A rental firm hires out workshop machines to builders of stage sets, exhibitions and moulds. Its customers want full-size figures and mould plugs in one piece instead of glued from many small ones. They ask for a large-format 3D printer that lays down plastic filament.

Each unit moves to a new site every few weeks. People who have never seen it set it up, bump it and lean on it. Between hires the firm mends it with hand tools and swaps damaged pieces one by one. It works indoors on a level floor at 15 to 30 °C, behind a barrier that the hirer puts up. It runs unattended for days.

A power cut must leave the print, and whatever carries it, where they are. One stop button must end all motion and all heating. The filament is 1.75 mm thick, on 3 kg spools 250 mm across and 100 mm wide, with a 52 mm bore.

| Target or limit | Value |
|---|---|
| Print size | 1200 × 1200 × 600 mm |
| Heaviest print | 50 kg |
| Travel speed across the print | 500 mm/s |
| Nozzle / print surface | 310 °C / 100 °C |
| Overall size, ready to print | at most 2.0 m wide, 2.1 m deep, 2.0 m high |
| Mass without print | at most 230 kg, rolled by two people |
| Supply | one 230 V, 16 A socket |
| Sideways push of 200 N at the print surface's edge | shifts it at most 0.5 mm |
| Downward push of 200 N on the spool's holder | bends nothing for good |
| Full-speed run into an end of travel | no damage |
| Volume | 200 a year |
| Build cost | at most €8,000 |

---

**What may move in 2.1 m**

The print is 1200 mm square, so the first question is what travels. A bed that slides front to back needs its own length plus its stroke: 1250 + 1200 = 2450 mm, over the depth limit before there is any frame. It would also swing a 50 kg print at 500 mm/s. So the nozzle does all the fast moving, and the bed only moves vertically.

The bed could stand still while the gantry climbs. But then the fast axes, their motor and cross shaft hang on lifting screws, and every reversal passes through the screws' play. I bolt the Y guides to the frame and let the bed sink as the print grows. It has 600 mm for printing and 211 mm more to part print from nozzle.

**Lifting a bed that must not fall**

I estimate the bed with its frame at 59 kg. With the print that is 109 kg, or 1070 N. One screw on each side would let the bed tip, so there are four, 1566 × 620 mm apart.

Trapezoidal screws hold without a brake, but at about 30% efficiency a 0.6 N m motor geared 2:1 gives only 2π × 1.2 / 0.005 × 0.3 = 450 N at stall. A ball screw of 5 mm lead gives about 1360 N at 90%, and wears less. At 15 mm/s the four are rated at 2700 N. With the print's centre 300 mm off in both directions, the worst screw carries about 480 N of its 675 N.

Ball screws run backwards, so each motor has a spring-applied brake of 1 N m. The load turns a motor with 270 × 0.005 / 2π / 2 = 0.11 N m.

One belt round all four screws would save three motors. It would be 4.4 m long, though, and its break would free the whole bed. Separate motors also let the controller level the bed.

Four 25 mm chromed rods take side loads. Each nut's carrier rocks on two shims, so the nut bears thrust only.

**A hot plate that grows by a millimetre**

The plate is 6 mm aluminium, 1250 mm square. From 15 to 100 °C its outer screws move 610 × 23e-6 × 85 = 1.2 mm. They pass through silicone spacers into nuts that float 1.6 mm across their slots and slide along them.

The plate loses about 12 W/m²K × 85 K × 1.56 m² = 1.6 kW upward. Four 600 W pads with foam beneath cover that. Five bars carry the plate, and the three inner ones have a second bar screwed below. A spring-steel sheet lifts off with the print.

**Keeping a wide gantry square**

Two Y motors would rely on electronics to stay in step, and anyone who pushes the unpowered gantry would rack it. One motor drives both belts through a 12 mm cross shaft, which also saves a motor and a driver. A clamp coupling near the middle sets the beam square.

With an estimated 10 kg moving at 3 m/s² and 15 N of drag, Y needs 45 N. The 2 N m motor, geared 2:1 onto a 9.55 mm pitch radius, is rated at 200 N at speed. X needs about 20 N and has 70 N from a 1.2 N m motor. A belt moves 60 mm a turn, so 500 mm/s asks 500 rpm of the X motor and 1000 rpm of the Y motor.

Both axes run on 15 mm profile rails. The cross beam stands upright, 64 mm high. Even at a quarter of the solid section's stiffness, a 1.6 kg head bends it by less than 0.1 mm over the 1408 mm between the Y guides. Polyurethane pads end both travels.

**Pushing plastic for days**

At 150 bar the filament needs 15 N/mm² × 2.4 mm² = 36 N. The geared feed motor's 0.7 N m on a 5.25 mm groove gives 133 N. The lever turns the spring's 19 N into 19 × 32 / 13 = 47 N at the nip, and the wheel's teeth do the rest.

The feeder rides on the head, because pushing through 2 m of tube would make the flow lag. For 310 °C the block is copper, the heat break is stainless steel, and the PTFE liner stops inside the fan-cooled sink. A 50 kg print takes seventeen spools, so a runout switch sits on the feeder.

**A frame to be bumped and mended**

A welded frame 1.7 m square needs machining after welding, and one bent rail spoils it. Sawn aluminium extrusions bolt together, and their slots take nearly every bracket without drilling. Posts are 64 mm square, rails 32 × 64 mm. Sixteen diagonal braces stop sway. The posts come in two lengths, joined by bars in their slots.

A full-height print wider than about 1.0 m can't slide out between the front braces. Lifted over the top, up to 50 kg at 1.4 m could fall on whoever lifts it. So each of the four front braces comes off by two hand screws and leaves its straps on the frame. The print then slides out on its sheet, 0.28 m above the floor, and the braces go back before the next one. What carries it over the 225 mm from plate to frame front isn't in the model yet. How stiff the frame stays without them, and with their screws only hand-tight, has to be tested.

Four levelling casters are rated at 250 kg each. On an uneven threshold two opposite corners may carry everything, so the machine is rolled without a print: 200 / 2 = 100 kg. I count the same again for the jolt, which makes 200 kg. Casters rated at 100 kg would have nothing left for it, and one that breaks can drop the frame on someone's foot. The stronger ones stand 84 mm high instead of 65, so the lower posts are 19 mm shorter and the top stays where it is.

**One socket, one stop**

Pads take 2400 W, and the whole machine 3200 W, or 13.9 A. The stop button opens a contactor that feeds the motor supply, the pads and the nozzle's heater, and it releases the brakes to close. Electronics sit in a cabinet across the upper rear, behind three screwed covers. Two drag chains carry the moving cables. The bed's leads hang in a free loop.

**Shapes for 200 a year**

That volume doesn't repay casting or moulding tools. Brackets are laser-cut and folded steel, carriages are laser-cut plate, and covers are folded or flat aluminium. I mill from solid mainly what needs a bearing seat, a tooth or a deep pocket. The fan ducts, with their twisted passages, are sintered nylon. Profile rails, screws, motors, gussets and casters are bought.

**Building and mending**

Lower frame, upper frame and braces come first, squared. Then rods, screws and Z motors go on, and the bed is laid in from above. Y beams, cabinet, Y drive, gantry and head follow, then chains and panels. Last come the earth test and levelling. In service the feeder and hot end leave together by three screws from the front, once the shroud is off, and every belt has a screw or a sliding motor to tension it.

**Check against the brief**

- Print size: met. Travel is 1204 × 1204 mm, less up to 1 mm for the home switches, and 600 mm in height.
- 50 kg print: met for lift and brakes. The bed's middle sags by an estimated 0.6 mm under a spread load, 1.0 mm if it stands in the middle; to be tested.
- 500 mm/s: met on force and motor speed; print quality to be tested.
- 310 °C and 100 °C: to be tested, above all at the plate's rim and in the 45 mm strips between pads.
- Overall size: width and depth met, at 1.76 m with casters swung out and 1.88 m to the spool axle's end. Height missed: the filament tube arches to about 1.69 m with the head near the middle, but with the head at the rear, the 2 m tube must lean aside or it rises past 2.0 m. The place and shape of a guide have to be worked out that holds it within all three size limits and doesn't kink it; to be tested over the whole travel.
- Mass: 180 kg estimated from the main sections, about 200 kg with every piece and a full spool counted; to be weighed.
- Supply: met, 13.9 A.
- Push on the bed: the worst rod alone bends 0.42 mm, reckoned with free ends. Frame and bushings add to that, with 0.08 mm left; their share has to be worked out before release, then tested.
- Push on the spool's holder: to be tested. The 4 mm steel hanger sees about 160 MPa against 235, but it pries on the rail's edge, and its two screws pull with about 1200 N each on slot lips only 2 mm thick, whose strength has to be worked out first.
- Run into an end: missed upward. The bed's stop bolts and limit switch act 2 and 1 mm past the nozzle's height, so it hits the nozzle first; an earlier stop or a nozzle that yields has to be designed. The gantry brings ½ × 10 × 0.5² = 1.25 J; to be tested.
- Power cut and stop button: each brake's 1 N m holds the worst screw's 480 × 0.005 / 2π / 2 = 0.19 N m, and the contactor cuts motors and heaters. How far bed and gantry still move before they stand must be calculated and tested.
- Days unattended, at up to 30 °C: not shown. The cabinet's heat is still to be reckoned, and a 50 kg print stops at each empty spool.
- Volume: met by processes without dedicated moulds.
- Build cost: not costed, which must be done before release. Bolted extrusions, folded sheet and the single Y motor serve it.

Three weak spots can't stay: the model doesn't yet have the filament tube's guide, a safe upper stop for the bed or a support that carries the print out over the frame's front, and that holds up its release.

The Z motors have no encoders, so a lost step tilts the bed until it is probed again. That stays open: they need encoders, or the firm's consent, which I don't have yet.

I accept the other weak spots. Rods and screws have wipers but no bellows. Long extrusions' ends are dressed by hand.

design.py (build123d, millimetres) builds the pieces and their assembly, and ends with product, the parts list, where each made piece names the folder of its shop programs. Its other words: bodies: what moves as one, the first standing still; joins: how the copies of a body hold; joints: a tree, each at 0 in the pose drawn; stops: copies that meet at the end of a range; loops: pins that close a linkage; couples: gears, screws, belts and cables; springs: their two ends; cables: drawn only; order: each copy with the way it comes from, and how far; show: about six seconds of the product at work; carries: the load of its use; yearly: how many are made in a year; spec: the ratings, loads, sizes and flows of such a product; drives: what moves each axis; tools: tool points with their payload. Part 1 of 5:

FILE: design.py
"""Large-format filament printer: a braced extrusion frame, a belt-driven gantry, and a heated bed on four ball screws."""

import cmath
import functools
import itertools
import math
from collections import defaultdict
from contextlib import contextmanager

from build123d import *


# ---------------------------------------------------------------- sizes

# Extrusions: cells of 32 with slot 8, for M6 hammer nuts
CELL, WALL, EDGE_R, POST_R = 32, 1.8, 2, 40
MOUTH, LIP, SLOT_W, SLOT_SIDE, SLOT_DEPTH = 8.2, 2, 18.4, 5.4, 10
CORE, PORT = 12, 6.8
STEM_D, STEM_L, STEM_PORT, STEM_BOSS = 12, 20, 10.2, 17  # the caster's M12 stem

# Panels, bed plate, chain tray and the posts' tops have their cut edges broken, and small plates are tumbled.
# The long extrusions' ends and the folded boxes' corners are dressed by hand before coating. All are drawn square
EDGE_BREAK = 0.3

# Frame
HALF = 850
BASE_Z, LOWER_POST, UPPER_POST = 84, 981, 340
MID_Z = BASE_Z + LOWER_POST
TOP_Z = MID_Z + UPPER_POST
SILL_Z, LINTEL_Z = MID_Z + 2 * CELL, TOP_Z - 2 * CELL
POST_IN, RAIL_IN, RAIL_MID, POST_SLOT = HALF - 2 * CELL, HALF - CELL, HALF - CELL / 2, HALF - 1.5 * CELL
FLAT, STEEP = 32, 38
BRACES = {"Short brace": (615, FLAT), "Medium brace": (660, FLAT), "Long brace": (780, STEEP)}  # length, and angle to the rail
STRAP_T, STRAP_W, STRAP_LEG, STRAP_HOLE = 3, 24, 38, 25
GUSSET, GUSSET_W, GUSSET_T, GUSSET_HOLE = 64, 28, 4, 42
BAR_W, BAR_T = 15, 4  # what slides under a slot's lips
HAMMER_L, HAMMER_W, HAMMER_R = 17, 7.8, 3.7
SPLICE, SPLICE_HOLES = (200, 12, 6), (-90, -30, 30, 90)  # the bars that join upper and lower posts
CONNECTOR_LEG, CONNECTOR_HOLE = 30, 20
CASTER_TURNS = (-150, -120, 60, 30)
WHEEL_D, WHEEL_W, WHEEL_TRAIL, DIAL_WINDOW = 50, 24, 36, 30

# Screws: clearance hole, pitch, head (diameter, height) and key. Set screws, tensioning screws, and all screws on gantry and head, go in with threadlocker
CLEAR = {3: 3.4, 4: 4.5, 5: 5.5, 6: 6.6, 8: 9}
PITCH = {3: 0.5, 4: 0.7, 5: 0.8, 6: 1, 8: 1.25, 12: 1.75}
CAP = {3: (5.5, 3, 2.5), 4: (7, 4, 3), 5: (8.5, 5, 4), 6: (10, 6, 5), 8: (13, 8, 6)}
BUTTON = {3: (5.7, 1.65, 2), 4: (7.6, 2.2, 2.5), 5: (9.5, 2.75, 3), 6: (10.5, 3.3, 4), 8: (14, 4.4, 5)}
SINK, WASHER_T, LARGE_WASHER_T = 2.24, 0.8, 1.6
NYLOC = {4: (7, 3.2, 5), 6: (10, 5.2, 7)}  # across flats, height of the hexagon, and in all
CLINCH_HOLE, CLINCH_BODY = {3: 4.2, 4: 5.4}, {3: (6.3, 1.5), 4: (7.9, 2)}  # nuts and standoffs that are pressed into sheet
BEARINGS = {"6001": (12, 28, 8), "608": (8, 22, 7), "686": (6, 13, 5), "624": (4, 13, 5)}
# A bearing is tight on what turns against its load, and slides on what stands. Bought journals and dowels are drawn at their nominal size
SEAT_FIT, JOURNAL_FIT, SLIP = 0.01, 0.009, 0.01
FLAT_DEEP, FLAT_L = 0.5, 12  # on every shaft, under the first set screw of its wheel

# NEMA 23 face, and belts of 3 mm pitch (3GT)
MOTOR, MOTOR_HOLES, MOTOR_PILOT, MOTOR_FLANGE, MOTOR_SHAFT, MOTOR_SHAFT_L = 57, 47.14, 38.1, 5, 8, 21
MOTOR_L = {"X": 76, "Y": 96, "Z": 76}
BELT_PITCH, BELT_BACK, PITCH_LINE, LONG_BELT_W, SHORT_BELT_W = 3, 1.2, 0.38, 15, 9
SMALL, LARGE, HUB_L, PULLEY_GAP = 20, 40, 7, 5
SMALL_R, LARGE_R = (teeth * BELT_PITCH / math.tau - PITCH_LINE for teeth in (SMALL, LARGE))
BELT_R = SMALL_R + BELT_BACK
SHORT_CENTRES = 110.6  # for a belt of 104 teeth; the motors slide to tension it
JAW_L, JAW_W, JAW_T, JAW_HOLES = 70, 30, 6, (61, 22)

# HGR15 rail and HGH15CA block
GUIDE, GUIDE_L, GUIDE_PITCH = 15, 1360, 60
BLOCK_L, BLOCK_W, BLOCK_H, BLOCK_HOLES, BLOCK_THREAD = 61.4, 34, 28, 26, 5
GUIDE_SCREWS = [GUIDE_PITCH * k for k in range(-11, 12, 2)]
PADS, PAD_T = {"Pad": 8, "Large pad": 16}, 6  # the small ones stop the head, the large ones the gantry
SENSOR, SENSOR_L, SENSOR_HOLE, SENSOR_GAP = 12, 40, 32, 2  # they switch at 3.2 to 4
HOME_GAP = 3  # before the X and Y switches as the end pad is touched: it is the pad's room to give

# Z axis: SK25 supports, LMF25UU bushings, SFU2005 nuts
SHAFT_H, SUPPORT_HOLES, SUPPORT_FOOT, SUPPORT_W = 35, 56, 12, 24
SHAFT_X, ROD_Y, SCREW_Y = RAIL_IN - SHAFT_H, 605, 310
LOW_SLOT_Z, HIGH_SLOT_Z, SILL_SLOT_Z = BASE_Z + 1.5 * CELL, MID_Z + CELL / 2, MID_Z + 1.5 * CELL
ROD_D, ROD_L = 25, HIGH_SLOT_Z - LOW_SLOT_Z + SUPPORT_W
ROD_GROUND = 24.95  # its hard chrome brings it to 25 g6, for the ball bushing
SCREW_D, SCREW_LEAD, JOURNAL = 20, 5, 12  # the ball track is left plain
HOUSING_L, HOUSING_T, HOUSING_R = 72, 20, 18
SCREW_FLOAT, KEEPER_GAP, SCREW_KEEPER = 1.5, 1, 17.5  # each screw stands on its lower bearing; the upper one floats, clear of its seat's floor and of its keeper washer
BUSHING_D, BUSHING_L, BUSHING_FLANGE, BUSHING_PCD = 40, 59, (62, 8), 51
NUT_D, NUT_L, NUT_FLANGE, NUT_PCD = 36, 51, (58, 10), 47
BUSHING_HOLES, NUT_HOLES = (45, 135, 225, 315), (90, 270)
ROCKER_T, SHOULDER_L = 1.5, 12  # each carrier rocks on two shims on its nut, so the nut bears thrust only
CARRIER_T, CARRIER_R, CARRIER_W, CARRIER_HOLES = 10, 32, 84, 56
Z_MOTOR_Z, BRACKET_T, BRACKET_W, BRACKET_HOLES = 1090, 3, 70, 44
Z_UP, Z_DOWN = 600, 211  # the bed's travel from where it stands, to the nozzle and to the buffer rings
Z_OVER, Z_TRIP = 2, 1  # past the nozzle's height, to the stop bolts and to the limit switch; both are set after levelling

# Bed
BED, BED_T, BED_Z = 1250, 6, 490
SHEET_T, FOIL_T = 0.4, 0.6  # the build sheet lifts off its magnetic foil, which bares the levelling screws
TAB, TAB_XS = (80, 25), (-400, 400)  # the sheet is lifted by these
PIN_D, PIN_L, PIN_FIT, PIN_PROUD, SHEET_PINS = 3, 8, 0.02, 0.5, [(-450, 619), (450, 619)]  # and pushed back against these
SPACER_D, SPACER_H = 16, 6  # 8 high when free: each pushes with 210 N
SLOT_NUT = (20, 14, BAR_T)  # it cannot turn, and floats 1.6 each way: the hot plate grows by 1.2
BAR_TOP = BED_Z - SHEET_T - FOIL_T - BED_T - SPACER_H
SIDE_TOP = BAR_TOP - CELL
CARRIER_Z = SIDE_TOP - 2 * CELL - CARRIER_T
SIDE_X, SIDE_L, BAR_PITCH, BAR_SINK = 720, 1290, 305, 12
BAR_YS = [BAR_PITCH * k for k in range(-2, 3)]
KEEL_L, KEEL_XS = 1000, (-470, -270, -90, 90, 270, 470)  # a second bar under each inner one
ADJUSTER_PITCH = 295
ADJUSTERS = [(ADJUSTER_PITCH * k, y) for y in BAR_YS for k in range(-2, 3)]
HEATER, HEATER_PLUG, FOAM_T, BED_EARTH = (1200, 260, 1.5), 40, 12, (612, -70)  # with the foam, 2400 W hold 100 C
LEAD_CLIP, LEAD_CLIP_R = (CELL / 2 - SIDE_X, 620, SIDE_TOP - CELL / 2), 7.5  # it grips the leads before they hang free
BAR_EARTH = (620, -CELL / 2, BAR_TOP - CELL / 2)  # toothed washers and nuts bond the other bars and the beams to this one
JUNCTION, JUNCTION_T, JUNCTION_EARS, LID_HOLES = (120, (-14, 34), 60), 3, 144, (72, 50)  # the pads' leads meet in this box
JUNCTION_AT, ENTRY_Y, ENTRY_ZS, TERMINALS = (SIDE_X - CELL / 2, 0, SIDE_TOP - 1.5 * CELL), 19, (17, 43), (20, (14, 50))

# Y axis
Y_BEAM_X, Y_BEAM_Z = 704, SILL_SLOT_Z - CELL / 2
Y_BEAM_TOP = Y_BEAM_Z + 2 * CELL
TIE_YS, TIE_W = (-450, 0, 450), 40
PLATE_Z, PLATE_T = Y_BEAM_TOP + BLOCK_H, 8
DECK_Z = PLATE_Z + PLATE_T
END_L, END_H, END_HOLES, END_SINK, KEEPER_R = 64, 36, 44, 9, 14.5
SEAT_L, SENSOR_DROP = 30, 4  # a bearing at each end of the seat
JACK_AT, JACK_GAP, JACK_THREAD = (10, 16), 10, 16  # a screw draws each front block out and tensions its belt
ANCHOR_L, ANCHOR_H, ANCHOR_HOLE = 36, 24, 24
SWITCH_PLATE_Y, SWITCH_PLATE_W, SWITCH_SLIDE = BAR_YS[-1] + CELL / 2 + SENSOR_GAP + SENSOR_HOLE, 24, 8  # the Z switch looks at the rear bar's side
Z_SWITCH_Z = BAR_TOP + Z_UP + Z_TRIP
Y_SENSOR_DY = HOME_GAP - PAD_T - END_L / 2 + SENSOR_HOLE
Y_SHAFT_Y, Y_SHAFT_Z, Y_SHAFT_D = (GUIDE_L + END_L) / 2, PLATE_Z - BELT_R, 12
SEAT_X = Y_BEAM_X - CELL / 2
Y_PULLEY_X = Y_BEAM_X + CELL / 2 + 1
Y_BELT_X = Y_PULLEY_X + HUB_L + 1.5 + LONG_BELT_W / 2
PULLEY_SEAT, PULLEY_PLAY = Y_PULLEY_X - SEAT_X, 0.03
JOURNAL_L = PULLEY_SEAT + HUB_L + LONG_BELT_W + 3
COUPLING_X, COUPLING_D, COUPLING_L = 75, 30, 40
COUPLING_SEAT, COUPLING_SCREWS = 4, [(10.5, z) for z in (-15, -5, 5, 15)]
MOUNT_X, MOUNT_Y, MOUNT_Z, MOUNT_TABS = (-5, 150), 655, (1030, 1145), (43, 28)
MOUNT_PILLAR, PILLAR_STUD, MOTOR_SLIDE = 80, 12, 6  # the mount stands on four pillars in the rear rail's slots
Y_MOTOR_Y, FLANGE_HOLES = 695, 48  # KFL001 flange bearing
Y_MOTOR_Z = Y_SHAFT_Z - math.sqrt(SHORT_CENTRES**2 - (Y_SHAFT_Y - Y_MOTOR_Y) ** 2)
PLATE_X, PLATE_Y, PLATE_NOSE = (650, 786), (-128, 16), 10
Y_BLOCK_YS = (PLATE_Y[0] + BLOCK_L / 2, PLATE_Y[1] - BLOCK_L / 2)
Y_JAW_Y, BEAM_SCREW_XS = -100, (660, 679)
Y_RANGE = [-GUIDE_L / 2 + PAD_T - PLATE_Y[0], GUIDE_L / 2 - PAD_T - PLATE_Y[1]]

# X axis
X_BEAM_L, X_GUIDE_Z, X_BELT_Z = 1440, DECK_Z + 1.5 * CELL, DECK_Z + 14
X_BEAM_TOP = DECK_Z + 2 * CELL
BACK_Y = -CELL / 2 - BLOCK_H
X_BELT_Y, X_MOTOR_X, X_MOUNT_H = BACK_Y + BELT_R, 750, 33
IDLER_X, IDLER_SLOT, IDLER_FOOT, IDLER_W, IDLER_FLANGE = 762, 14, 4.5, 19, 1.5
POST_D, POST_FLATS, POST_SHANK = 10, 8, 7  # the flats keep the post from turning in its slot, and a screw draws it along
IDLER_SHIM, CLIP_T = 0.5, 0.7

# Head, about the filament's line
HEAD_X, NOZZLE_Y, NOZZLE_Z = -120, -66, BED_Z + Z_UP
HEAD_T, HEAD_W, HEAD_NECK, HEAD_Z = 6, 84, 60, (1116, 1286)
X_RANGE = [side * (PLATE_X[0] - PAD_T - HEAD_W / 2) - HEAD_X for side in (-1, 1)]
FEED_Z, FEEDER_W, FEEDER_D, FEEDER_LOW, FEEDER_HIGH = 1200, 52, 30, 28, 28
FEEDER_Y = BACK_Y - HEAD_T
FILAMENT_DEPTH = FEEDER_Y - NOZZLE_Y
GEAR_X, GEAR_D, GEARBOX_PCD, ROLLER_X = 6.1, 12, 28, -6.85  # empty, the nip closes to 1.2: the filament always lifts the lever off its stop
GEARBOX_SCREWS = [(GEAR_X, side * GEARBOX_PCD / 2) for side in (-1, 1)]
FEEDER_SCREWS = [(-20, -24.5), (20, -24.5), (20, 24.5)]
WINDOW_D, FUNNEL_D, FUNNEL_Z, LINER_Z = 10, 3.6, -6.5, 8  # a window to brush the wheel, and a funnel under the nip
RUNOUT_D, RUNOUT_L, STUD_L = 16, 24, 5
PIVOT, LEVER_W, LEVER_T, LEVER_OPEN, SPRING_Z = (-14, -13), 10, 12, 5, 19
LEVER_HORN = [(0, 35), (-6, 38), (-14, 57), (-19, 57), (-10, 36)]  # for the thumb, from the lever's inner edge at the pivot
SPRING_D, SPRING_WIRE, SPRING_L, SPRING_FREE = 5.5, 0.8, 12, 15  # 19 N on the lever, 47 N in the nip
NOZZLE_L, NOZZLE_HEX, ORIFICE, BORE = 21, 7, 0.6, 2
HOT_X, HOT_W, HOT_Z, CARTRIDGE_X = (-8, 17), 20, (6, 28), 8
THERMISTOR_DEPTH, SOCK_T, SOCK_LIP = 6, 1.5, 0.7
BREAK_THREADS, BREAK_NECK, BREAK_HEX, BREAK_COLLAR = (7, 15), 3, 7, 2.5  # it is tightened by its collar, never through the neck
SINK_Z = NOZZLE_Z + HOT_Z[1] + BREAK_NECK + BREAK_COLLAR
SINK_D, SINK_CORE, SINK_COLLAR, SINK_NECK, SINK_SPIGOT, FIN_T, FIN_GAP, FINS = 22, 10, 16, 12, 8, 1.5, 2.5, 11
SINK_L = FEED_Z - FEEDER_LOW - SINK_Z + SINK_SPIGOT
SHROUD_T, SHROUD_Y, SHROUD_LOW, SHROUD_SCREW_Z, WING_Z, WING_L, WING_FAN = 1.5, -96, 1098, 1164, 1146, 52, 30
SINK_FAN_Z, SMALL_FAN, LARGE_FAN = 1140, (40, 10, 32), (60, 15, 50)
DUCT_FLANGE, DUCT_T, DUCT_MOUTH, DUCT_LIP, DUCT_AT = (42, 5), 1.8, (32, 10), 5, (30, 9.5)  # each print fan blows at the nozzle's tip
HEAD_BRACKET_Z, HEAD_BRACKET_W = 1276, 76
HEAD_BOARD, HEAD_BOARD_HOLES, HEAD_BOARD_Z, HEAD_STANDOFF = (72, 40), (62, 30), 1307, 8
HEAD_PLUGS = {  # the middle is left free for the filament's tube
    "Trunk": (-15.5, 8), "Heater": (17, 8), "Sink fan": (-10, -3.5), "Runout": (10, -3.5),
    "Left fan": (-21, -12), "Probe": (-10.5, -12), "Sensor": (10, -12), "Right fan": (21, -12),
}

# Drag chains: height, width, link pitch, bend radius, links, and how many of them never lift
CHAINS = {"Y": (36, 56, 45, 75, 35, 13), "X": (22, 32, 35, 48, 42, 18)}
LINK_TURN, CHAIN_WALL, CHAIN_HOLES = {"Y": 36, "X": 45}, 3, (28, 50)
Y_CHAIN_X, Y_CHAIN_FIXED, Y_CHAIN_END, Y_CHAIN_SHELF = 820, 610, -50, 1266
TRAY_X, TRAY_Y, TRAY_T, TRAY_H, TRAY_SCREW_YS = (786, 848), (-690, 672), 3, 16, (-660, -260, 140, 540)  # the Y chain lies in it
TRAY_TOP = SILL_Z + TRAY_T
X_CHAIN_FIXED, X_CHAIN_END = 630, -30
X_CHAIN_SHELF = X_BEAM_TOP + 2 * CHAINS["X"][3]
CHAIN_BRACKET_Y, CHAIN_BRACKET_SCREWS = (-54, 10), [(X_BELT_Y + side * 10, DECK_Z + 16) for side in (-1, 1)]

# Cabinet
CABINET_W, CABINET_D, CABINET_Z, PANEL_T, CABINET_LIP = 1320, 80, (1028, 1382), 2, 18
CABINET_Y = RAIL_IN - CABINET_D
MOUNT_BACK = RAIL_IN - PANEL_T - LARGE_WASHER_T - MOUNT_PILLAR
MIDDLE_W, COVER_W = 380, 469
COVER_X = CABINET_W / 2 - COVER_W / 2
COVER_SCREW_ZS = (CABINET_Z[0] + 11, CABINET_Z[1] - 11)
COVER_SCREW_DX, MIDDLE_SCREW_DX = 200, 183
CABINET_SCREWS = [(x, z) for x in (-420, 420) for z in (SILL_SLOT_Z, LINTEL_Z + CELL / 2)]
UNITS = {  # length, width, height, places
    "Breaker": (36, 80, 62, [(-600, 1275)]),
    "Contactor": (56, 58, 58, [(-510, 1275)]),
    "Terminal strip": (110, 26, 20, [(-560, 1165)]),
    "Bed relay": (58, 44, 26, [(-410, 1165)]),
    "Motor supply": (214, 81, 31, [(-320, 1275)]),
    "Logic supply": (202, 62, 31, [(-225, 1165)]),
    "Servo driver": (104, 76, 34, [(170, 1275), (310, 1275)]),
    "Stepper driver": (104, 76, 34, [(-110, 1275), (30, 1275), (72, 1165), (246, 1165), (372, 1165)]),
}
EAR, EAR_T, EARTH_AT, LUG_T, LUG_L = 10, 3, (-640, 1205), 0.8, 14  # the paint is masked under the earth stud
FRAME_EARTH = (-680, HIGH_SLOT_Z)
BOARD, BOARD_HOLES, BOARD_AT, BOARD_T, STANDOFF = (170, 110), (160, 100), (520, 1240), 1.6, 10
BOARD_RESTS = [(BOARD_AT[0], BOARD_AT[1] + side * 32) for side in (-1, 1)]  # behind the rows of plugs; their barbs are left out
PLUGS = {
    **{name: (x, -46) for name, x in {"Feed": -66, "Y": -50, "X": -34, "Z1": -14, "Z2": 6, "Z3": 26, "Z4": 46}.items()},
    **{name: (x, 46) for name, x in {"Screen": -62, "X home": -42, "Y home": -28, "Z limit": -14, "Bed sensor": 11, "Fan": 23, "Relay": 35, "Contactor": 47, "Stop": 59}.items()},
    "Supply": (75, -22),
    "Head": (73, 10.5),
}
GROMMET_D, GROMMET_BORE = 40, 32  # the membranes that grip each cable are left out
GLANDS = {"Power": (16, -641, 756), "Earth": (12, -617, 756), "Sensor": (12, -641, 780)}  # for the bed's leads: thread and place
GLAND_SIZES = {12: (15, 22, 3), 16: (19, 25, 7.6)}  # across flats, length, and the cable that it grips
WALL_Y = CABINET_Y + CABINET_D / 2
SIDE_GROMMET_Z, FLOOR_GROMMET_X, FAN_Z = 1070, 200, 1290
INLET, INLET_HOLES, INLET_X, SWITCH, SWITCH_X = (32, 24), 42, -480, (30, 22), -410

# Screen panel and its box
PANEL_X, PANEL_Z, PANEL_GAP = (420, 812), (SILL_Z, 1401), 3
PANEL_Y = -HALF - PANEL_GAP
PANEL_SCREW_XS, PANEL_SCREW_ZS = (442, 775), (1165, LINTEL_Z + CELL / 2)
SCREEN, SCREEN_AT, SCREEN_BODY = (223, 104), (616, 1298), (206, 78)
PORT_AT, PORT_SIZE, BUTTON_AT, BUTTON_D = (587, 1193), (20, 8), (681, 1193), 22
BOX_X, BOX_Z, BOX_D, BOX_T, BOX_SCREW_XS, BOX_CABLE = (424, 785), (SILL_Z, 1340), 31.5, 1.5, (480, 700), (740, 1300)

# Rear panel, stop button and spool holder
REAR_W, REAR_Z, REAR_SCREW_ZS = 1630, (1070, 1400), (1200, 1375)
STOP_AT, STOP_W, STOP_HOLES = (SCREEN_AT[0], -786, 1393), 70, 48  # the mushroom stands over the screen, just behind the top rail
SPOOL_X, SPOOL_Z, SPOOL_D, SPOOL_W, SPOOL_BORE = 110, 1270, 250, 100, 52
AXLE_D, AXLE_L, HANGER_W, HANGER_T = 30, 140, 80, 4
TUBE_D, TUBE_AT, HOLDER_W, HOLDER_HOLES = 6, (0, 925), 50, 28  # the filament rises from the spool straight into its tube

X, Y, Z = Vector(1, 0, 0), Vector(0, 1, 0), Vector(0, 0, 1)
UP, DOWN = (Align.CENTER, Align.CENTER, Align.MIN), (Align.CENTER, Align.CENTER, Align.MAX)
CUT = Mode.SUBTRACT


def sin(angle):
    return math.sin(math.radians(angle))


def cos(angle):
    return math.cos(math.radians(angle))


def grid(a, b, x=0, y=0):
    return [(x + i * a / 2, y + j * b / 2) for i in (-1, 1) for j in (-1, 1)]


def circle_of(pcd, angles):
    return [(pcd / 2 * cos(a), pcd / 2 * sin(a)) for a in angles]


def at(origin, z=Z, x=None):
    """A place: its origin, its z axis and its x axis."""
    return Plane(origin, x_dir=x or (Y if abs(Vector(z).X) > 0.5 else X), z_dir=z).location


def chain_pins(axis, end):
    """A drag chain's pins as along + up j, from the first: it lies flat, rolls up, and runs back to its last pin at end."""
    _, _, pitch, r, count, _ = CHAINS[axis]
    flat = (count * pitch - math.pi * r + end.real) / 2
    for _ in range(12):
        centre = complex(flat, r)
        slack = math.sqrt(abs(end - centre) ** 2 - r**2)
        sweep = (cmath.phase(end - centre) + math.pi / 2 - math.atan2(slack, r)) % math.tau

        def point(s):
            turn = min(max(s - flat, 0) / r, sweep)
            return min(s, flat) + 1j * r + cmath.exp(1j * turn) * (max(s - flat - r * sweep, 0) - 1j * r)

        pins, s = [0j], 0
        for _ in range(count):
            for _ in range(6):
                s += pitch - abs(point(s) - pins[-1])
            pins.append(point(s))
        flat += (s - flat - r * sweep - slack) / 2
    return pins


def chain_turns(axis, end):
    """How far each link is turned from the one before."""
    pins = chain_pins(axis, end)
    ways = [1, *(b - a for a, b in zip(pins, pins[1:]))]
    return [math.degrees(cmath.phase(b / a)) for a, b in zip(ways, ways[1:])]


# ---------------------------------------------------------------- features


def block(x, y, z, mode=Mode.ADD):
    """A box between two values on each axis."""
    with Locations((min(x), min(y), min(z))):
        Box(abs(x[1] - x[0]), abs(y[1] - y[0]), abs(z[1] - z[0]), align=Align.MIN, mode=mode)


def holes(face, points, d, depth):
    with Locations(*[face * Pos(*p) for p in points]):
        Cylinder(d / 2, depth, align=DOWN, mode=CUT)


def blind(face, points, d, depth):
    """Holes that end in the drill's point."""
    holes(face, points, d, depth)
    with Locations(*[face * Pos(*p, -depth) for p in points]):
        Cone(0, d / 2, 0.3 * d, align=DOWN, mode=CUT)


def tapped(face, points, d, depth):
    """Blind threads, drilled three pitches deeper."""
    blind(face, points, d - PITCH[d], depth + 3 * PITCH[d])
    holes(face, points, d, depth)


def sunk(face, points, d, depth):
    """Holes for ISO 10642 screws."""
    holes(face, points, CLEAR[d], depth)
    with Locations(*[face * Pos(*p) for p in points]):
        Cone(0, SINK * d / 2, SINK * d / 2, align=DOWN, mode=CUT)


def turned(points):
    """A half section, as (radius, z)."""
    with BuildSketch(Plane.XZ) as half:
        with BuildLine():
            Polyline(*points, close=True)
        make_face()
    return half.sketch


def outline(points, r=0, plane=Plane.XY):
    with BuildSketch(plane) as shape:
        with BuildLine():
            Polyline(*points, close=True)
        make_face()
        if r:
            fillet(shape.vertices(), r)
    return shape.sketch


def beside(points, gap):
    """The line that runs gap to the left of these points."""
    ways = [(Vector(b) - Vector(a)).normalized() for a, b in zip(points, points[1:])]
    lefts = [Z.cross(w) for w in (ways[0], *ways, ways[-1])]
    return [Vector(p) + (a + b) * (gap / (1 + a.dot(b))) for p, a, b in zip(points, lefts, lefts[1:])]


def folded(points, t, plane):
    """The section of a bent sheet that lies to the left of these points; the inside radius is t."""
    near, far = [Vector(p) for p in points], beside(points, t)
    with BuildSketch(plane) as section:
        with BuildLine():
            Polyline(*near, *far[::-1], close=True)
        make_face()
        for k in range(1, len(near) - 1):
            turns_left = (near[k] - near[k - 1]).cross(near[k + 1] - near[k]).Z > 0
            for corner, r in ((near[k], 2 * t if turns_left else t), (far[k], t if turns_left else 2 * t)):
                fillet(section.vertices().sort_by_distance(corner)[0], r)
    return section.sketch


def front(y):
    """The plane at that y, seen from the front: x to the right, z up."""
    return Plane.XZ.offset(-y)


def across(x):
    """The plane at that x, seen from the right: y to the right, z up."""
    return Plane.YZ.offset(x)


# ---------------------------------------------------------------- extrusions


def slot_points(grow):
    floor = SLOT_W / 2 - (SLOT_DEPTH - SLOT_SIDE)
    neck = [(SLOT_W / 2 + grow, -1)] if grow else [(MOUTH / 2, -1), (MOUTH / 2, LIP), (SLOT_W / 2, LIP)]
    side = neck + [(SLOT_W / 2 + grow, SLOT_SIDE + 0.4 * grow), (floor + 0.4 * grow, SLOT_DEPTH + grow)]
    return [(CELL / 2 - depth, w) for w, depth in side + [(-w, depth) for w, depth in side[::-1]]]


SECTIONS = {  # width, height, and each cell with the ways that its slots face
    "bar": (CELL, CELL, {(0, 0): (0, 90, 180, 270)}),
    "brace": (CELL, CELL, {(0, 0): (0, 180)}),
    "rail": (CELL, 2 * CELL, {(0, CELL / 2): (90, 180), (0, -CELL / 2): (180, 270)}),
    "beam": (CELL, 2 * CELL, {(0, CELL / 2): (0, 90, 180), (0, -CELL / 2): (0, 180, 270)}),
    "post": (2 * CELL, 2 * CELL, {(-CELL / 2, CELL / 2): (90, 180), (-CELL / 2, -CELL / 2): (180, 270), (CELL / 2, -CELL / 2): (270, 0)}),
}


@functools.cache
def section(kind):
    wide, high, cells = SECTIONS[kind]
    slots = [Location(cell, angle) for cell, angles in cells.items() for angle in angles]
    with BuildSketch() as outside:
        Rectangle(wide, high)
        for x, y in grid(wide, high):
            fillet(outside.vertices().sort_by_distance((x, y, 0))[0], POST_R if kind == "post" and x > 0 and y > 0 else EDGE_R)
    with BuildSketch() as voids:
        add(outside.sketch)
        offset(amount=-WALL, kind=Kind.INTERSECTION)
        with Locations(*slots):
            add(outline(slot_points(WALL)), mode=CUT)
        with Locations(*cells):
            Rectangle(CORE - 0.4, CORE - 0.4, mode=CUT)
        if kind == "post":
            Circle(STEM_BOSS / 2, mode=CUT)
            Rectangle(1.3 * CELL, 2.5, rotation=135, mode=CUT)
            with Locations((CELL / 8, CELL / 8)):
                Rectangle(1.5 * CELL, 2.5, rotation=45, mode=CUT)
    with BuildSketch() as shape:
        add(outside.sketch)
        add([f for f in voids.faces() if f.area > 8], mode=CUT)
        with Locations(*slots):
            add(outline(slot_points(0)), mode=CUT)
        with Locations(*cells):
            Circle(PORT / 2, mode=CUT)
        if kind == "post":
            Circle(STEM_PORT / 2, mode=CUT)
    return shape.sketch


def make_profile(kind, length):
    with BuildPart() as p:
        extrude(section(kind), length / 2, both=True, dir=Z)
    return p.part


def make_lower_post():
    with BuildPart() as p:
        extrude(section("post"), LOWER_POST, dir=Z)
        holes(at((0, 0, 0), -Z), [(0, 0)], STEM_D, STEM_L + 4)
    return p.part


def make_upper_post():
    return make_profile("post", UPPER_POST)


def make_rail():
    return make_profile("rail", 2 * POST_IN)


def make_panel_rail():
    with BuildPart() as p:
        add(make_rail())
        holes(at((CELL / 2, CELL / 2, 0), X, Z), [(x, 0) for x in PANEL_SCREW_XS], 4, CELL / 2)
    return p.part


def make_brace(length, angle):
    """Its long face is +x; the rail meets it at z = 0."""
    with BuildPart() as p:
        extrude(section("brace"), length, dir=Z)
        split(bisect_by=Plane((CELL / 2, 0, 0), z_dir=(cos(angle), 0, sin(angle))))
        split(bisect_by=Plane((CELL / 2, 0, length), z_dir=(sin(angle), 0, -cos(angle))))
    return p.part


def make_short_brace():
    return make_brace(*BRACES["Short brace"])


def make_medium_brace():
    return make_brace(*BRACES["Medium brace"])


def make_long_brace():
    return make_brace(*BRACES["Long brace"])


def make_bed_beam():
    return make_profile("beam", SIDE_L)


def make_bored_bar(length, spots):
    """The screws' heads bear on the slot's floor."""
    with BuildPart() as p:
        add(make_profile("bar", length))
        for d, depth in ((CLEAR[6], CELL), (BAR_SINK, SLOT_DEPTH)):
            holes(at((0, CELL / 2, 0), Y, Z), [(s, 0) for s in spots], d, depth)
    return p.part


def make_bed_bar():
    return make_bored_bar(2 * SIDE_X + CELL, (-SIDE_X, SIDE_X))


def make_bed_keel():
    return make_bored_bar(KEEL_L, KEEL_XS)


def make_y_beam():
    return make_profile("beam", 2 * RAIL_IN)


def make_x_beam():
    return make_profile("beam", X_BEAM_L)


# ---------------------------------------------------------------- frame fittings


def make_strap(angle):
    with BuildPart() as p:
        extrude(folded([(-STRAP_LEG, 0), (0, 0), (STRAP_LEG * cos(angle), STRAP_LEG * sin(angle))], STRAP_T, Plane.XZ), STRAP_W / 2, both=True)
        fillet([e for e in p.edges().filter_by(GeomType.LINE) if abs(e.length - STRAP_T) < 0.01], 6)
        for leg in strap_legs(angle):
            holes(leg * Pos(0, 0, STRAP_T), [(0, 0)], CLEAR[6], STRAP_T)
    return p.part


def strap_legs(angle):
    return [Pos(-STRAP_HOLE, 0, 0), Rot(0, -angle, 0) * Pos(STRAP_HOLE, 0, 0)]


def make_rail_strap():
    return make_strap(FLAT)


def make_post_strap():
    return make_strap(90 - FLAT)


def make_long_rail_strap():
    return make_strap(STEEP)


def make_long_post_strap():
    return make_strap(90 - STEEP)


def make_slot_bar(size, xs, d):
    with BuildPart() as p:
        Box(*size, align=DOWN)
        holes(Pos(), [(x, 0) for x in xs], d, size[2])
    return p.part


def make_splice_bar():
    return make_slot_bar(SPLICE, SPLICE_HOLES, 6)


def make_nut_bar():
    return make_slot_bar((GUIDE_L, BAR_W, BAR_T), GUIDE_SCREWS, 4)


def corner_legs(reach):
    """The two faces of an inside corner: the floor runs along x, the wall along z."""
    return [Pos(reach, 0, 0), at((0, 0, reach), X, Z)]


def make_gusset():
    with BuildPart() as p:
        extrude(outline([(0, 0), (GUSSET, 0), (GUSSET, GUSSET_T + 1), (GUSSET_T + 1, GUSSET), (0, GUSSET)], plane=Plane.XZ), GUSSET_W / 2, both=True)
        block((GUSSET_T, GUSSET), (3 - GUSSET_W / 2, GUSSET_W / 2 - 3), (GUSSET_T, GUSSET), CUT)
        for leg in corner_legs(GUSSET_HOLE):
            holes(leg * Pos(0, 0, GUSSET_T), [(0, 0)], CLEAR[6], GUSSET_T)
    return p.part


def make_connector():
    under, width = (-LIP - BAR_T, -LIP), (-BAR_W / 2, BAR_W / 2)
    with BuildPart() as p:
        block((0, CONNECTOR_LEG), width, under)
        block((-LIP, 0), (-3.9, 3.9), under)
        block(under, width, (under[0], CONNECTOR_LEG))
        for leg in corner_legs(CONNECTOR_HOLE):
            holes(leg, [(0, 0)], 6, LIP + BAR_T)
    return p.part


def make_hammer_nut(d):
    """Two round corners let it turn a quarter, and the two square ones stop it there. Its leaf spring is left out"""
    with BuildPart() as p:
        for length, top, bottom in ((HAMMER_L, LIP, LIP + BAR_T), (HAMMER_W, 0.5, LIP)):
            with BuildSketch(Plane.XY.offset(-top)) as plan:
                Rectangle(HAMMER_W, length)
                fillet([v for v in plan.vertices() if v.X * v.Y > 0], HAMMER_R)
            extrude(amount=top - bottom)
        holes(Pos(), [(0, 0)], d, SLOT_DEPTH)
    return p.part


def make_caster_body():
    axle = WHEEL_D / 2 - BASE_Z
    with BuildPart() as p:
        revolve(turned([(0, STEM_L), (STEM_D / 2, STEM_L), (STEM_D / 2, 0), (25, 0), (27, -5), (27, -18), (29, -24), (29, -63), (24, -71), (0, -71)]), Axis.Z)
        with BuildSketch(Plane.XY.offset(-5)):
            Circle(21)
            Rectangle(DIAL_WINDOW, 60)
            Circle(10, mode=CUT)
        extrude(amount=-13, mode=CUT)
        with BuildSketch(Plane.XZ):
            with BuildLine():
                Polyline((WHEEL_TRAIL + 6, axle + 10), (20, -18), (0, -18), (0, -71), (WHEEL_TRAIL, -71))
                ThreePointArc((WHEEL_TRAIL, -71), (WHEEL_TRAIL + 11, axle - 3), (WHEEL_TRAIL + 6, axle + 10))
            make_face()
        extrude(amount=WHEEL_W / 2 + 6, both=True)
        with Locations(at((WHEEL_TRAIL, 0, axle), Y)):
            Cylinder(WHEEL_D / 2 + 0.5, WHEEL_W + 1, mode=CUT)
            Cylinder(4, WHEEL_W + 16)
    return p.part


def make_caster_wheel():
    with BuildPart() as p:
        Cylinder(WHEEL_D / 2, WHEEL_W)
        fillet(p.edges().filter_by(GeomType.CIRCLE), 5)
        Hole(4)
    return p.part


def make_caster_dial():
    with BuildPart() as p:
        with BuildSketch(Plane.XY.offset(-5)):
            Circle(20)
            with PolarLocations(21, 12):
                Circle(2.5, mode=CUT)
            Circle(10, mode=CUT)
        extrude(amount=-11)
    return p.part


def make_caster_foot():
    with BuildPart() as p:
        with Locations((-6, 0, -71)):
            Cylinder(17, 7, align=DOWN)
    return p.part


# ---------------------------------------------------------------- standard parts


def make_screw(kind, d, length):
    r, tip = d / 2, min(0.12 * d, 0.6)
    head, high, key = BUTTON[d] if kind in ("Button", "Sunk") else CAP[d]
    top = {
        "Cap": [(r, 0), (head / 2, 0), (head / 2, 0.9 * high), (0.45 * head, high)],
        "Button": [(r, 0), (head / 2, 0), (head / 2, 0.15 * high), (0.45 * head, 0.4 * high), (0.21 * head, high)],
        "Sunk": [(r, r - SINK * r), (SINK * r, 0)],
        "Set": [(r, 0)],
    }[kind]
    with BuildPart() as p:
        revolve(turned([(0, -length), (r - tip, -length), (r, tip - length), *top, (0, top[-1][1])]), Axis.Z)
        with BuildSketch(Plane.XY.offset(top[-1][1])):
            RegularPolygon((r if kind == "Set" else key) / 2, 6, major_radius=False)
        extrude(amount=-min(0.5 * d if kind in ("Cap", "Set") else 0.4 * d, 0.6 * length), mode=CUT)
    return p.part


def make_shoulder_screw():
    """ISO 7379, 6 x 12: the shoulder's end is at z = 0."""
    with BuildPart() as p:
        revolve(turned([(0, -9.5), (2, -9.5), (2.5, -9), (2.5, 0), (2.99, 0), (2.99, SHOULDER_L), (5, SHOULDER_L), (5, SHOULDER_L + 4.5), (0, SHOULDER_L + 4.5)]), Axis.Z)
        with BuildSketch(Plane.XY.offset(SHOULDER_L + 4.5)):
            RegularPolygon(1.5, 6, major_radius=False)
        extrude(amount=-2.5, mode=CUT)
    return p.part


def make_hand_screw():
    """DIN 464, M6 x 12: a knurled head on a neck, which bears at z = 0."""
    with BuildPart() as p:
        revolve(turned([(0, -12), (2.4, -12), (3, -11.4), (3, 0), (6, 0), (6, 10), (12, 10), (12, 15), (0, 15)]), Axis.Z)
    return p.part


def make_nut(d, flats, high):
    with BuildPart() as p:
        with BuildSketch():
            RegularPolygon(flats / 2, 6, major_radius=False)
            Circle(d / 2, mode=CUT)
        extrude(amount=high)
    return p.part


def make_ring(bore, d, high):
    with BuildPart() as p:
        Cylinder(d / 2, high, align=UP)
        holes(Pos(0, 0, high), [(0, 0)], bore, high)
    return p.part


def make_nyloc(d):
    flats, low, high = NYLOC[d]
    with BuildPart() as p:
        add(make_nut(d, flats, low))
        add(make_ring(d, 0.94 * flats, high))
    return p.part


def make_flange_nut():
    with BuildPart() as p:
        add(make_nut(6, 10, 6))
        add(make_ring(6, 14.2, 1.1))
    return p.part


def make_clinch_nut(d):
    with BuildPart() as p:
        add(make_ring(d, *CLINCH_BODY[d]))
        Cylinder(CLINCH_HOLE[d] / 2, 0.9, align=DOWN)
        Hole(d / 2)
    return p.part


def make_insert():
    with BuildPart() as p:
        Cylinder(2, 4, align=DOWN)
        Hole(1.5)
    return p.part


def make_gland(d):
    flats, length, bore = GLAND_SIZES[d]
    r = 0.56 * flats
    with BuildPart() as p:
        revolve(turned([(bore / 2, -8), (d / 2, -8), (d / 2, 5.5), (r, 5.5), (r, length - 6), (0.4 * flats, length), (bore / 2, length)]), Axis.Z)
        add(make_nut(bore, flats, 3.5))
    return p.part


def make_lead_clip():
    """Its screw is at the origin, and its loop runs along x."""
    with BuildPart() as p:
        with BuildSketch(Plane.YZ):
            with Locations((6, 0)):
                Rectangle(6 + CELL / 2, 1.6, align=(Align.MAX, Align.MIN))
            with Locations((-CELL / 2, LEAD_CLIP_R)):
                Circle(LEAD_CLIP_R)
                Circle(LEAD_CLIP_R - 1.8, mode=CUT)
        extrude(amount=6, both=True)
        holes(Pos(0, 0, 1.6), [(0, 0)], CLEAR[4], 1.6)
    return p.part


def make_inner_ring(size):
    bore, d, wide = BEARINGS[size]
    return make_ring(bore, bore + 0.32 * (d - bore), wide)


def make_outer_ring(size):
    bore, d, wide = BEARINGS[size]
    return make_ring(bore + 0.32 * (d - bore) + 0.1, d, wide)


def make_lug(d):
    """A crimped ring terminal; its barrel points along +x."""
    with BuildPart() as p:
        add(make_ring(d + 0.3, 2 * d, LUG_T))
        block((0.75 * d, LUG_L), (-2, 2), (0, LUG_T))
        with Locations(at((LUG_L, 0, 2.2), X)):
            Cylinder(2.2, 7, align=DOWN)
    return p.part


def make_board_rest():
    with BuildPart() as p:
        Cylinder(3.5, STANDOFF - PANEL_T, align=UP)
        Cylinder(CLINCH_HOLE[3] / 2 + 0.02, PANEL_T + 1, align=DOWN)
    return p.part


def make_pad(d):
    with BuildPart() as p:
        Cone(0.42 * d, d / 2, PAD_T, align=DOWN)
    return p.part


def make_sensor():
    """Its face looks along +x."""
    with BuildPart() as p:
        block((SENSOR_HOLE - SENSOR_L, SENSOR_HOLE), (-SENSOR / 2, SENSOR / 2), (0, SENSOR))
        holes(Pos(0, 0, SENSOR), [(0, 0)], CLEAR[3], SENSOR)
    return p.part


def make_motor(axis):
    length = MOTOR_L[axis]
    with BuildPart() as p:
        with BuildSketch():
            RectangleRounded(MOTOR, MOTOR, 4)
        extrude(amount=-length)
        with BuildSketch(Plane.XY.offset(-MOTOR_FLANGE)):
            with Locations(*grid(MOTOR + 1, MOTOR + 1)):
                RectangleRounded(22, 22, 5, mode=Mode.ADD)
        extrude(amount=-length, mode=CUT)
        Cylinder(MOTOR_PILOT / 2, 1.6, align=UP)
        holes(Pos(), grid(MOTOR_HOLES, MOTOR_HOLES), 5, MOTOR_FLANGE)
        holes(Pos(0, 0, 1.6), [(0, 0)], MOTOR_SHAFT + 0.1, 41.6)
    return p.part


def flat(d, low, high):
    """On the +x side of a shaft."""
    block((d / 2 - FLAT_DEEP, d), (-d, d), (low, high), CUT)


def make_motor_shaft():
    with BuildPart() as p:
        with Locations((0, 0, MOTOR_SHAFT_L)):
            Cylinder(MOTOR_SHAFT / 2, MOTOR_SHAFT_L + 39.9, align=DOWN)
        flat(MOTOR_SHAFT, 2, MOTOR_SHAFT_L)
    return p.part


def make_pulley(teeth, bore, belt):
    r, hub = teeth * BELT_PITCH / math.tau - PITCH_LINE, bore + (8 if teeth == SMALL else 16)
    with BuildPart() as p:
        with BuildSketch(Plane.XY.offset(HUB_L + 1)):
            Circle(r)
            with PolarLocations(r - 0.3, teeth):
                Circle(0.9, mode=CUT)
        extrude(amount=belt + 1)
        Cylinder(hub / 2, HUB_L, align=UP)
        with Locations((0, 0, HUB_L), (0, 0, HUB_L + belt + 2)):
            Cylinder(r + 2.8, 1, align=UP)
        Hole(bore / 2)
        for way in (X, Y):
            holes(at(way * hub / 2 + Z * HUB_L / 2, way), [(0, 0)], 4, hub / 2)
    return p.part


def make_belt(centres, r1, r2, wide):
    """A toothed belt, drawn as its back, closed, on the tips of the pulleys' teeth; the ends of a long one meet in its jaw"""
    lean = math.degrees(math.asin((r2 - r1) / centres))
    with BuildPart() as p:
        with BuildSketch():
            for grow, mode in ((BELT_BACK, Mode.ADD), (0, CUT)):
                a, b = r1 + grow, r2 + grow
                ends = [(x - r * sin(lean), side * r * cos(lean)) for x, r in ((0, a), (centres, b)) for side in (1, -1)]
                with BuildLine():
                    ThreePointArc(ends[0], (-a, 0), ends[1])
                    Line(ends[1], ends[3])
                    ThreePointArc(ends[3], (centres + b, 0), ends[2])
                    Line(ends[2], ends[0])
                make_face(mode=mode)
        extrude(amount=wide / 2, both=True)
    return p.part


def guide_section(play):
    half = [(7.5, 0), (7.5, 5), (6, 6.5), (6, 9), (7.5, 10.5), (7.5, GUIDE + play)]
    return outline([(w + play, z) for w, z in half] + [(-w - play, z) for w, z in half[::-1]], plane=Plane.YZ)


def make_guide():
    with BuildPart() as p:
        extrude(guide_section(0), GUIDE_L / 2, both=True)
        spots = [(GUIDE_PITCH * k, 0) for k in range(-11, 12)]
        holes(Pos(0, 0, GUIDE), spots, CLEAR[4], GUIDE)
        holes(Pos(0, 0, GUIDE), spots, 7.5, 5.3)
    return p.part


def make_guide_block():
    with BuildPart() as p:
        block((-BLOCK_L / 2, BLOCK_L / 2), (0.5 - BLOCK_W / 2, BLOCK_W / 2 - 0.5), (4.3, BLOCK_H - 1))
        block((-19.7, 19.7), (-BLOCK_W / 2, BLOCK_W / 2), (4.3, BLOCK_H))
        extrude(guide_section(0.03), BLOCK_L, both=True, mode=CUT)
        holes(Pos(0, 0, BLOCK_H), grid(BLOCK_HOLES, BLOCK_HOLES), 4, BLOCK_THREAD + 1)
    return p.part


def make_link(axis, end=None):
    """From its pin to the next link's, along x; the chain rolls toward +z. The "fixed" and "moving" ends have a floor to screw down."""
    high, wide, pitch = CHAINS[axis][:3]
    r, inside, reach = high / 2, wide / 2 - 4.2, CHAIN_HOLES[1] + 8
    start, stop = pitch - reach if end == "fixed" else 0, reach if end == "moving" else pitch
    with BuildPart() as p:
        for pin, other, way, layer, plain in ((0, pitch, 1, (inside, inside + 2.2), end == "moving"), (pitch, 0, -1, (inside + 2.2, wide / 2), end == "fixed")):
            with BuildSketch(Plane.XZ) as cheek:
                near = start if way > 0 else stop
                far = [(stop if way > 0 else start, z) for z in (-r, r)] if plain else [(other - way * 0.45 * r, -r), (other - way * 0.45 * r, 0), (other - way * 1.3 * r, r)]
                add(outline([(near, r), (near, -r), *far]))
                if near == pin:
                    with Locations((pin, 0)):
                        Circle(r)
                if not plain:
                    with Locations((other, 0)):
                        Circle(r + 0.3, mode=CUT)
            for side in (-1, 1):
                extrude(cheek.sketch.moved(Pos(0, side * layer[0], 0)), layer[1] - layer[0], dir=Y * side)
        if end != "fixed":
            with Locations(*[at((0, side * (inside + 2.2), 0), Y * side) for side in (-1, 1)]):
                Cylinder(0.55 * r, 2, align=UP)
        if end != "moving":
            holes(at((pitch, wide / 2, 0), Y), [(0, 0)], 1.1 * r + 0.2, wide)
        if end:
            up, xs = (1, CHAIN_HOLES) if end == "moving" else (-1, [pitch - d for d in CHAIN_HOLES])
            block((min(xs) - 8, max(xs) + 8), (-inside, inside), (up * r, up * (r - CHAIN_WALL)))
            holes(Pos(0, chain_offset(axis) * (up < 0), r), [(x, 0) for x in xs], CLEAR[4], high)
        else:
            for up in (-1, 1):
                block((pitch / 2 - 0.2 * pitch, pitch / 2 + 0.2 * pitch), (-inside, inside), (up * r, up * (r - CHAIN_WALL)))
    return p.part


def chain_offset(axis):
    return RAIL_MID - Y_CHAIN_X if axis == "Y" else 0


def make_fan(size):
    side, thick, pitch = size
    with BuildPart() as p:
        with BuildSketch():
            RectangleRounded(side, side, 3)
            Circle(side / 2 - 1.2, mode=CUT)
            Circle(side / 4)
            with PolarLocations(side * 0.36, 7):
                Rectangle(side * 0.29, side / 9, rotation=20)
        extrude(amount=thick)
        holes(Pos(0, 0, thick), grid(pitch, pitch), CLEAR[3], thick)
    return p.part


def make_grommet(d, bore, t):
    with BuildPart() as p:
        revolve(turned([(bore / 2, -3), (d / 2 + 1, -3), (d / 2 + 1, 0), (d / 2, 0), (d / 2, t), (d / 2 + 1, t), (d / 2 + 1, t + 3), (bore / 2, t + 3)]), Axis.Z)
    return p.part


# ---------------------------------------------------------------- Z axis and bed


def make_rod():
    with BuildPart() as p:
        Cylinder(ROD_GROUND / 2, ROD_L)
        chamfer(p.edges().filter_by(GeomType.CIRCLE), 1)
    return p.part


def make_rod_support():
    with BuildPart() as p:
        block((-35, 35), (-SUPPORT_W / 2, SUPPORT_W / 2), (0, SUPPORT_FOOT))
        block((-19, 19), (-SUPPORT_W / 2, SUPPORT_W / 2), (0, 60))
        holes(at((0, SUPPORT_W / 2, SHAFT_H), Y), [(0, 0)], ROD_D, SUPPORT_W)
        block((-1, 1), (-SUPPORT_W, SUPPORT_W), (SHAFT_H, 60), CUT)
        holes(Pos(0, 0, SUPPORT_FOOT), [(-SUPPORT_HOLES / 2, 0), (SUPPORT_HOLES / 2, 0)], CLEAR[6], SUPPORT_FOOT)
        for d, depth in ((6, 38), (CLEAR[6], 19), (11, 6)):
            holes(at((19, 0, 53), X), [(0, 0)], d, depth)
    return p.part


HOUSING_KEEPER = at((0, HOUSING_T / 2, SHAFT_H - SCREW_KEEPER), Y)
SCREW_Z = LOW_SLOT_Z + HOUSING_T / 2 - SCREW_FLOAT


def make_screw_housing():
    """Its seat, for a 6001 bearing, opens toward +y."""
    _, d, wide = BEARINGS["6001"]
    with BuildPart() as p:
        with BuildSketch(Plane.XZ) as side:
            Rectangle(HOUSING_L, SUPPORT_FOOT, align=(Align.CENTER, Align.MIN))
            Rectangle(2 * HOUSING_R, SHAFT_H, align=(Align.CENTER, Align.MIN))
            with Locations((0, SHAFT_H)):
                Circle(HOUSING_R)
        extrude(amount=HOUSING_T / 2, both=True)
        fillet([e for e in p.edges().filter_by(Axis.Y) if abs(e.center().Z - SUPPORT_FOOT) < 0.1 and abs(e.center().X) < HOUSING_R + 1], 4.5)
        face = at((0, HOUSING_T / 2, SHAFT_H), Y)
        holes(face, [(0, 0)], d - 4, HOUSING_T)
        holes(face, [(0, 0)], d + SLIP, wide + SCREW_FLOAT)
        with Locations(face):
            Cone(d / 2 - 0.5, d / 2 + 0.5, 1, align=DOWN, mode=CUT)
        tapped(HOUSING_KEEPER, [(0, 0)], 4, 9)
        holes(Pos(0, 0, SUPPORT_FOOT), [(-SUPPORT_HOLES / 2, 0), (SUPPORT_HOLES / 2, 0)], CLEAR[6], SUPPORT_FOOT)
    return p.part


def make_ball_screw():
    """From the lower bearing's face."""
    top, j = HIGH_SLOT_Z - HOUSING_T / 2 + KEEPER_GAP - SCREW_Z, JOURNAL / 2
    end = Z_MOTOR_Z + PULLEY_GAP + 20 - SCREW_Z
    with BuildPart() as p:
        revolve(turned([(0, -10), (j - 0.5, -10), (j, -9.5), (j, 0), (8, 0), (8, 2), (SCREW_D / 2, 2), (SCREW_D / 2, top - 2), (8, top - 2), (8, top), (j, top), (j, end - 0.5), (j - 0.5, end), (0, end)]), Axis.Z)
        flat(JOURNAL, end - 22, end)
    return p.part

def make_flanged(bore, d, length, flange, pcd, angles, hole):
    """A ball nut or ball bushing, its flange under z = 0; only the holes in use are drawn"""
    with BuildPart() as p:
        revolve(turned([(bore / 2 + 0.01, -flange[1]), (flange[0] / 2, -flange[1]), (flange[0] / 2, 0), (d / 2, 0), (d / 2, length - flange[1] - 1), (d / 2 - 1, length - flange[1]), (bore / 2 + 0.01, length - flange[1])]), Axis.Z)
        holes(Pos(), circle_of(pcd, angles), hole, flange[1])
    return p.part


def make_carrier(bore, pcd, angles):
    root = SIDE_X - SHAFT_X - CELL / 2
    with BuildPart() as p:
        with BuildSketch() as top:
            with BuildLine():
                nose = CenterArc((0, 0), CARRIER_R, -78, 156)
                Polyline(nose @ 1, (root + CELL, CARRIER_W / 2), (root, CARRIER_W / 2), (root, -CARRIER_W / 2), (root + CELL, -CARRIER_W / 2), nose @ 0)
            make_face()
            fillet(top.vertices().group_by(Axis.X)[0], 6)
        extrude(amount=CARRIER_T)
        face = Pos(0, 0, CARRIER_T)
        holes(face, [(0, 0)], bore, CARRIER_T)
        holes(face, circle_of(pcd, angles), 5, CARRIER_T)
        holes(face, [(SIDE_X - SHAFT_X, side * CARRIER_HOLES / 2) for side in (-1, 1)], CLEAR[6], CARRIER_T)
    return p.part


def make_rod_carrier():
    return make_carrier(BUSHING_D + 0.4, BUSHING_PCD, BUSHING_HOLES)


def make_nut_carrier():
    return make_carrier(NUT_D + 0.8, NUT_PCD, NUT_HOLES)


def make_z_bracket():
    """About the motor's face; the rail is at +x."""
    with BuildPart() as p:
        extrude(folded([(-32, 0), (SHAFT_H, 0), (SHAFT_H, 36)], BRACKET_T, Plane.XZ), BRACKET_W / 2, both=True)
        fillet([e for e in p.edges().filter_by(GeomType.LINE) if abs(e.length - BRACKET_T) < 0.01], 4)
        holes(Pos(0, 0, BRACKET_T), [(0, 0)], MOTOR_PILOT + 0.3, BRACKET_T)
        holes(Pos(0, 0, BRACKET_T), grid(MOTOR_HOLES, MOTOR_HOLES), CLEAR[4], BRACKET_T)
        holes(at((SHAFT_H, 0, SILL_SLOT_Z - Z_MOTOR_Z), X), [(-BRACKET_HOLES / 2, 0), (BRACKET_HOLES / 2, 0)], CLEAR[6], BRACKET_T)
    return p.part


def make_bed_plate():
    with BuildPart() as p:
        with BuildSketch():
            RectangleRounded(BED, BED, 5)
        extrude(amount=BED_T)
        sunk(Pos(0, 0, BED_T), ADJUSTERS, 5, BED_T)
        holes(Pos(0, 0, BED_T), [BED_EARTH], 4, BED_T)
        holes(Pos(0, 0, BED_T), SHEET_PINS, PIN_D - PIN_FIT, BED_T)
    return p.part


def make_build_sheet():
    """A V notch and a flat one meet the pins."""
    (left, y), (right, _), r = *SHEET_PINS, PIN_D / 2
    with BuildPart() as p:
        with BuildSketch():
            RectangleRounded(BED, BED, 5)
            with Locations(*[(x, -BED / 2) for x in TAB_XS]):
                RectangleRounded(TAB[0], 2 * TAB[1], 8)
            with Locations(Location((left, y - r / sin(45)), 45)):
                Rectangle(20, 20, align=Align.MIN, mode=CUT)
            with Locations((right, y - r)):
                Rectangle(16, 20, align=(Align.CENTER, Align.MIN), mode=CUT)
        extrude(amount=SHEET_T)
    return p.part


def make_magnetic_foil():
    with BuildPart() as p:
        with BuildSketch():
            RectangleRounded(BED, BED, 5)
        extrude(amount=FOIL_T)
        holes(Pos(0, 0, FOIL_T), ADJUSTERS, 12, FOIL_T)
        holes(Pos(0, 0, FOIL_T), SHEET_PINS, 2 * PIN_D, FOIL_T)
    return p.part


def make_heater():
    with BuildPart() as p:
        Box(*HEATER, align=DOWN)
        with Locations(((HEATER[0] - HEATER_PLUG) / 2, 0, 0)):
            Box(HEATER_PLUG, 30, 9, align=DOWN)
    return p.part


def make_insulation():
    with BuildPart() as p:
        block((-HEATER[0] / 2, HEATER[0] / 2 - HEATER_PLUG - 2), (-HEATER[1] / 2, HEATER[1] / 2), (-HEATER[2] - FOAM_T, -HEATER[2]))
    return p.part


def entries():
    """The junction box's five glands: two at each end, and one in its face."""
    length, _, high = JUNCTION
    return [at((side * length / 2, ENTRY_Y, z), X * side, Z) for side in (1, -1) for z in ENTRY_ZS] + [Pos(0, ENTRY_Y, high)]


def lid_screws():
    _, (low, _), deep = JUNCTION
    return on_face(front(low).location, grid(*LID_HOLES, 0, deep / 2))


def make_junction_box():
    """Its back is z = 0, and it opens toward -y; the terminals are one block"""
    (length, (low, high), deep), t = JUNCTION, JUNCTION_T
    with BuildPart() as p:
        block((-length / 2, length / 2), (low, high), (0, deep))
        fillet(p.edges().filter_by(Axis.Y), t)
        block((t - length / 2, length / 2 - t), (low, high - t), (t, deep - t), CUT)
        block((-TERMINALS[0], TERMINALS[0]), (ENTRY_Y - 8, high - t), TERMINALS[1])
        with BuildSketch():
            SlotCenterToCenter(JUNCTION_EARS, 14)
        extrude(amount=t)
        holes(Pos(0, 0, t), [(side * JUNCTION_EARS / 2, 0) for side in (-1, 1)], CLEAR[4], t)
        for entry in entries():
            holes(entry, [(0, 0)], 16.3, t)
        with Locations(*lid_screws()):
            Box(8, 8, 12, align=DOWN)
            Cylinder(1.5, 8, align=DOWN, mode=CUT)
    return p.part


def make_junction_lid():
    length, (low, _), deep = JUNCTION
    with BuildPart() as p:
        block((-length / 2, length / 2), (low - JUNCTION_T, low), (0, deep))
        fillet(p.edges().filter_by(Axis.Y), JUNCTION_T)
        holes(front(low - JUNCTION_T).location, grid(*LID_HOLES, 0, deep / 2), CLEAR[3], JUNCTION_T)
    return p.part


def make_buffer():
    """A stop bolt, from the beam's underside; its lock nut lies under the hexagon."""
    reach = Y_BEAM_Z - BAR_TOP - Z_UP - Z_OVER
    with BuildPart() as p:
        revolve(turned([(0, -8), (3, -8), (3, 8), (6, 8), (6, 12), (10, 12), (10, reach - 1), (9, reach), (0, reach)]), Axis.Z)
        with BuildSketch(Plane.XY.offset(8)):
            RegularPolygon(6.5, 6, major_radius=False)
        extrude(amount=4)
    return p.part


def switch_plate_screws():
    return [(SWITCH_PLATE_Y, SILL_SLOT_Z + CELL * k) for k in range(2)]


def make_switch_plate():
    """Built in the frame's coordinates; its slots set the height at which the Z switch trips."""
    low, high = Z_SWITCH_Z - 8, Y_BEAM_TOP - 2
    with BuildPart() as p:
        with BuildSketch(across(Y_BEAM_X + CELL / 2)):
            with Locations((SWITCH_PLATE_Y, (low + high) / 2)):
                RectangleRounded(SWITCH_PLATE_W, high - low, 3)
            with Locations(*switch_plate_screws()):
                SlotCenterToCenter(SWITCH_SLIDE, CLEAR[6], rotation=90, mode=CUT)
            with Locations((SWITCH_PLATE_Y, Z_SWITCH_Z)):
                Circle(1.5, mode=CUT)
        extrude(amount=BRACKET_T)
    return p.part


# ---------------------------------------------------------------- Y axis


def make_tie():
    """From the Y beam's bottom slot to the side rail."""
    reach, drop = RAIL_IN - Y_BEAM_X, HIGH_SLOT_Z - Y_BEAM_Z
    with BuildPart() as p:
        extrude(folded([(reach, drop - 13), (reach, 0), (-14, 0)], BRACKET_T, Plane.XZ), TIE_W / 2, both=True)
        fillet([e for e in p.edges().filter_by(GeomType.LINE) if abs(e.length - BRACKET_T) < 0.01], 4)
        holes(Pos(), [(0, 0)], CLEAR[6], BRACKET_T)
        holes(at((reach, 0, drop), X), [(0, 0)], CLEAR[6], BRACKET_T)
    return p.part
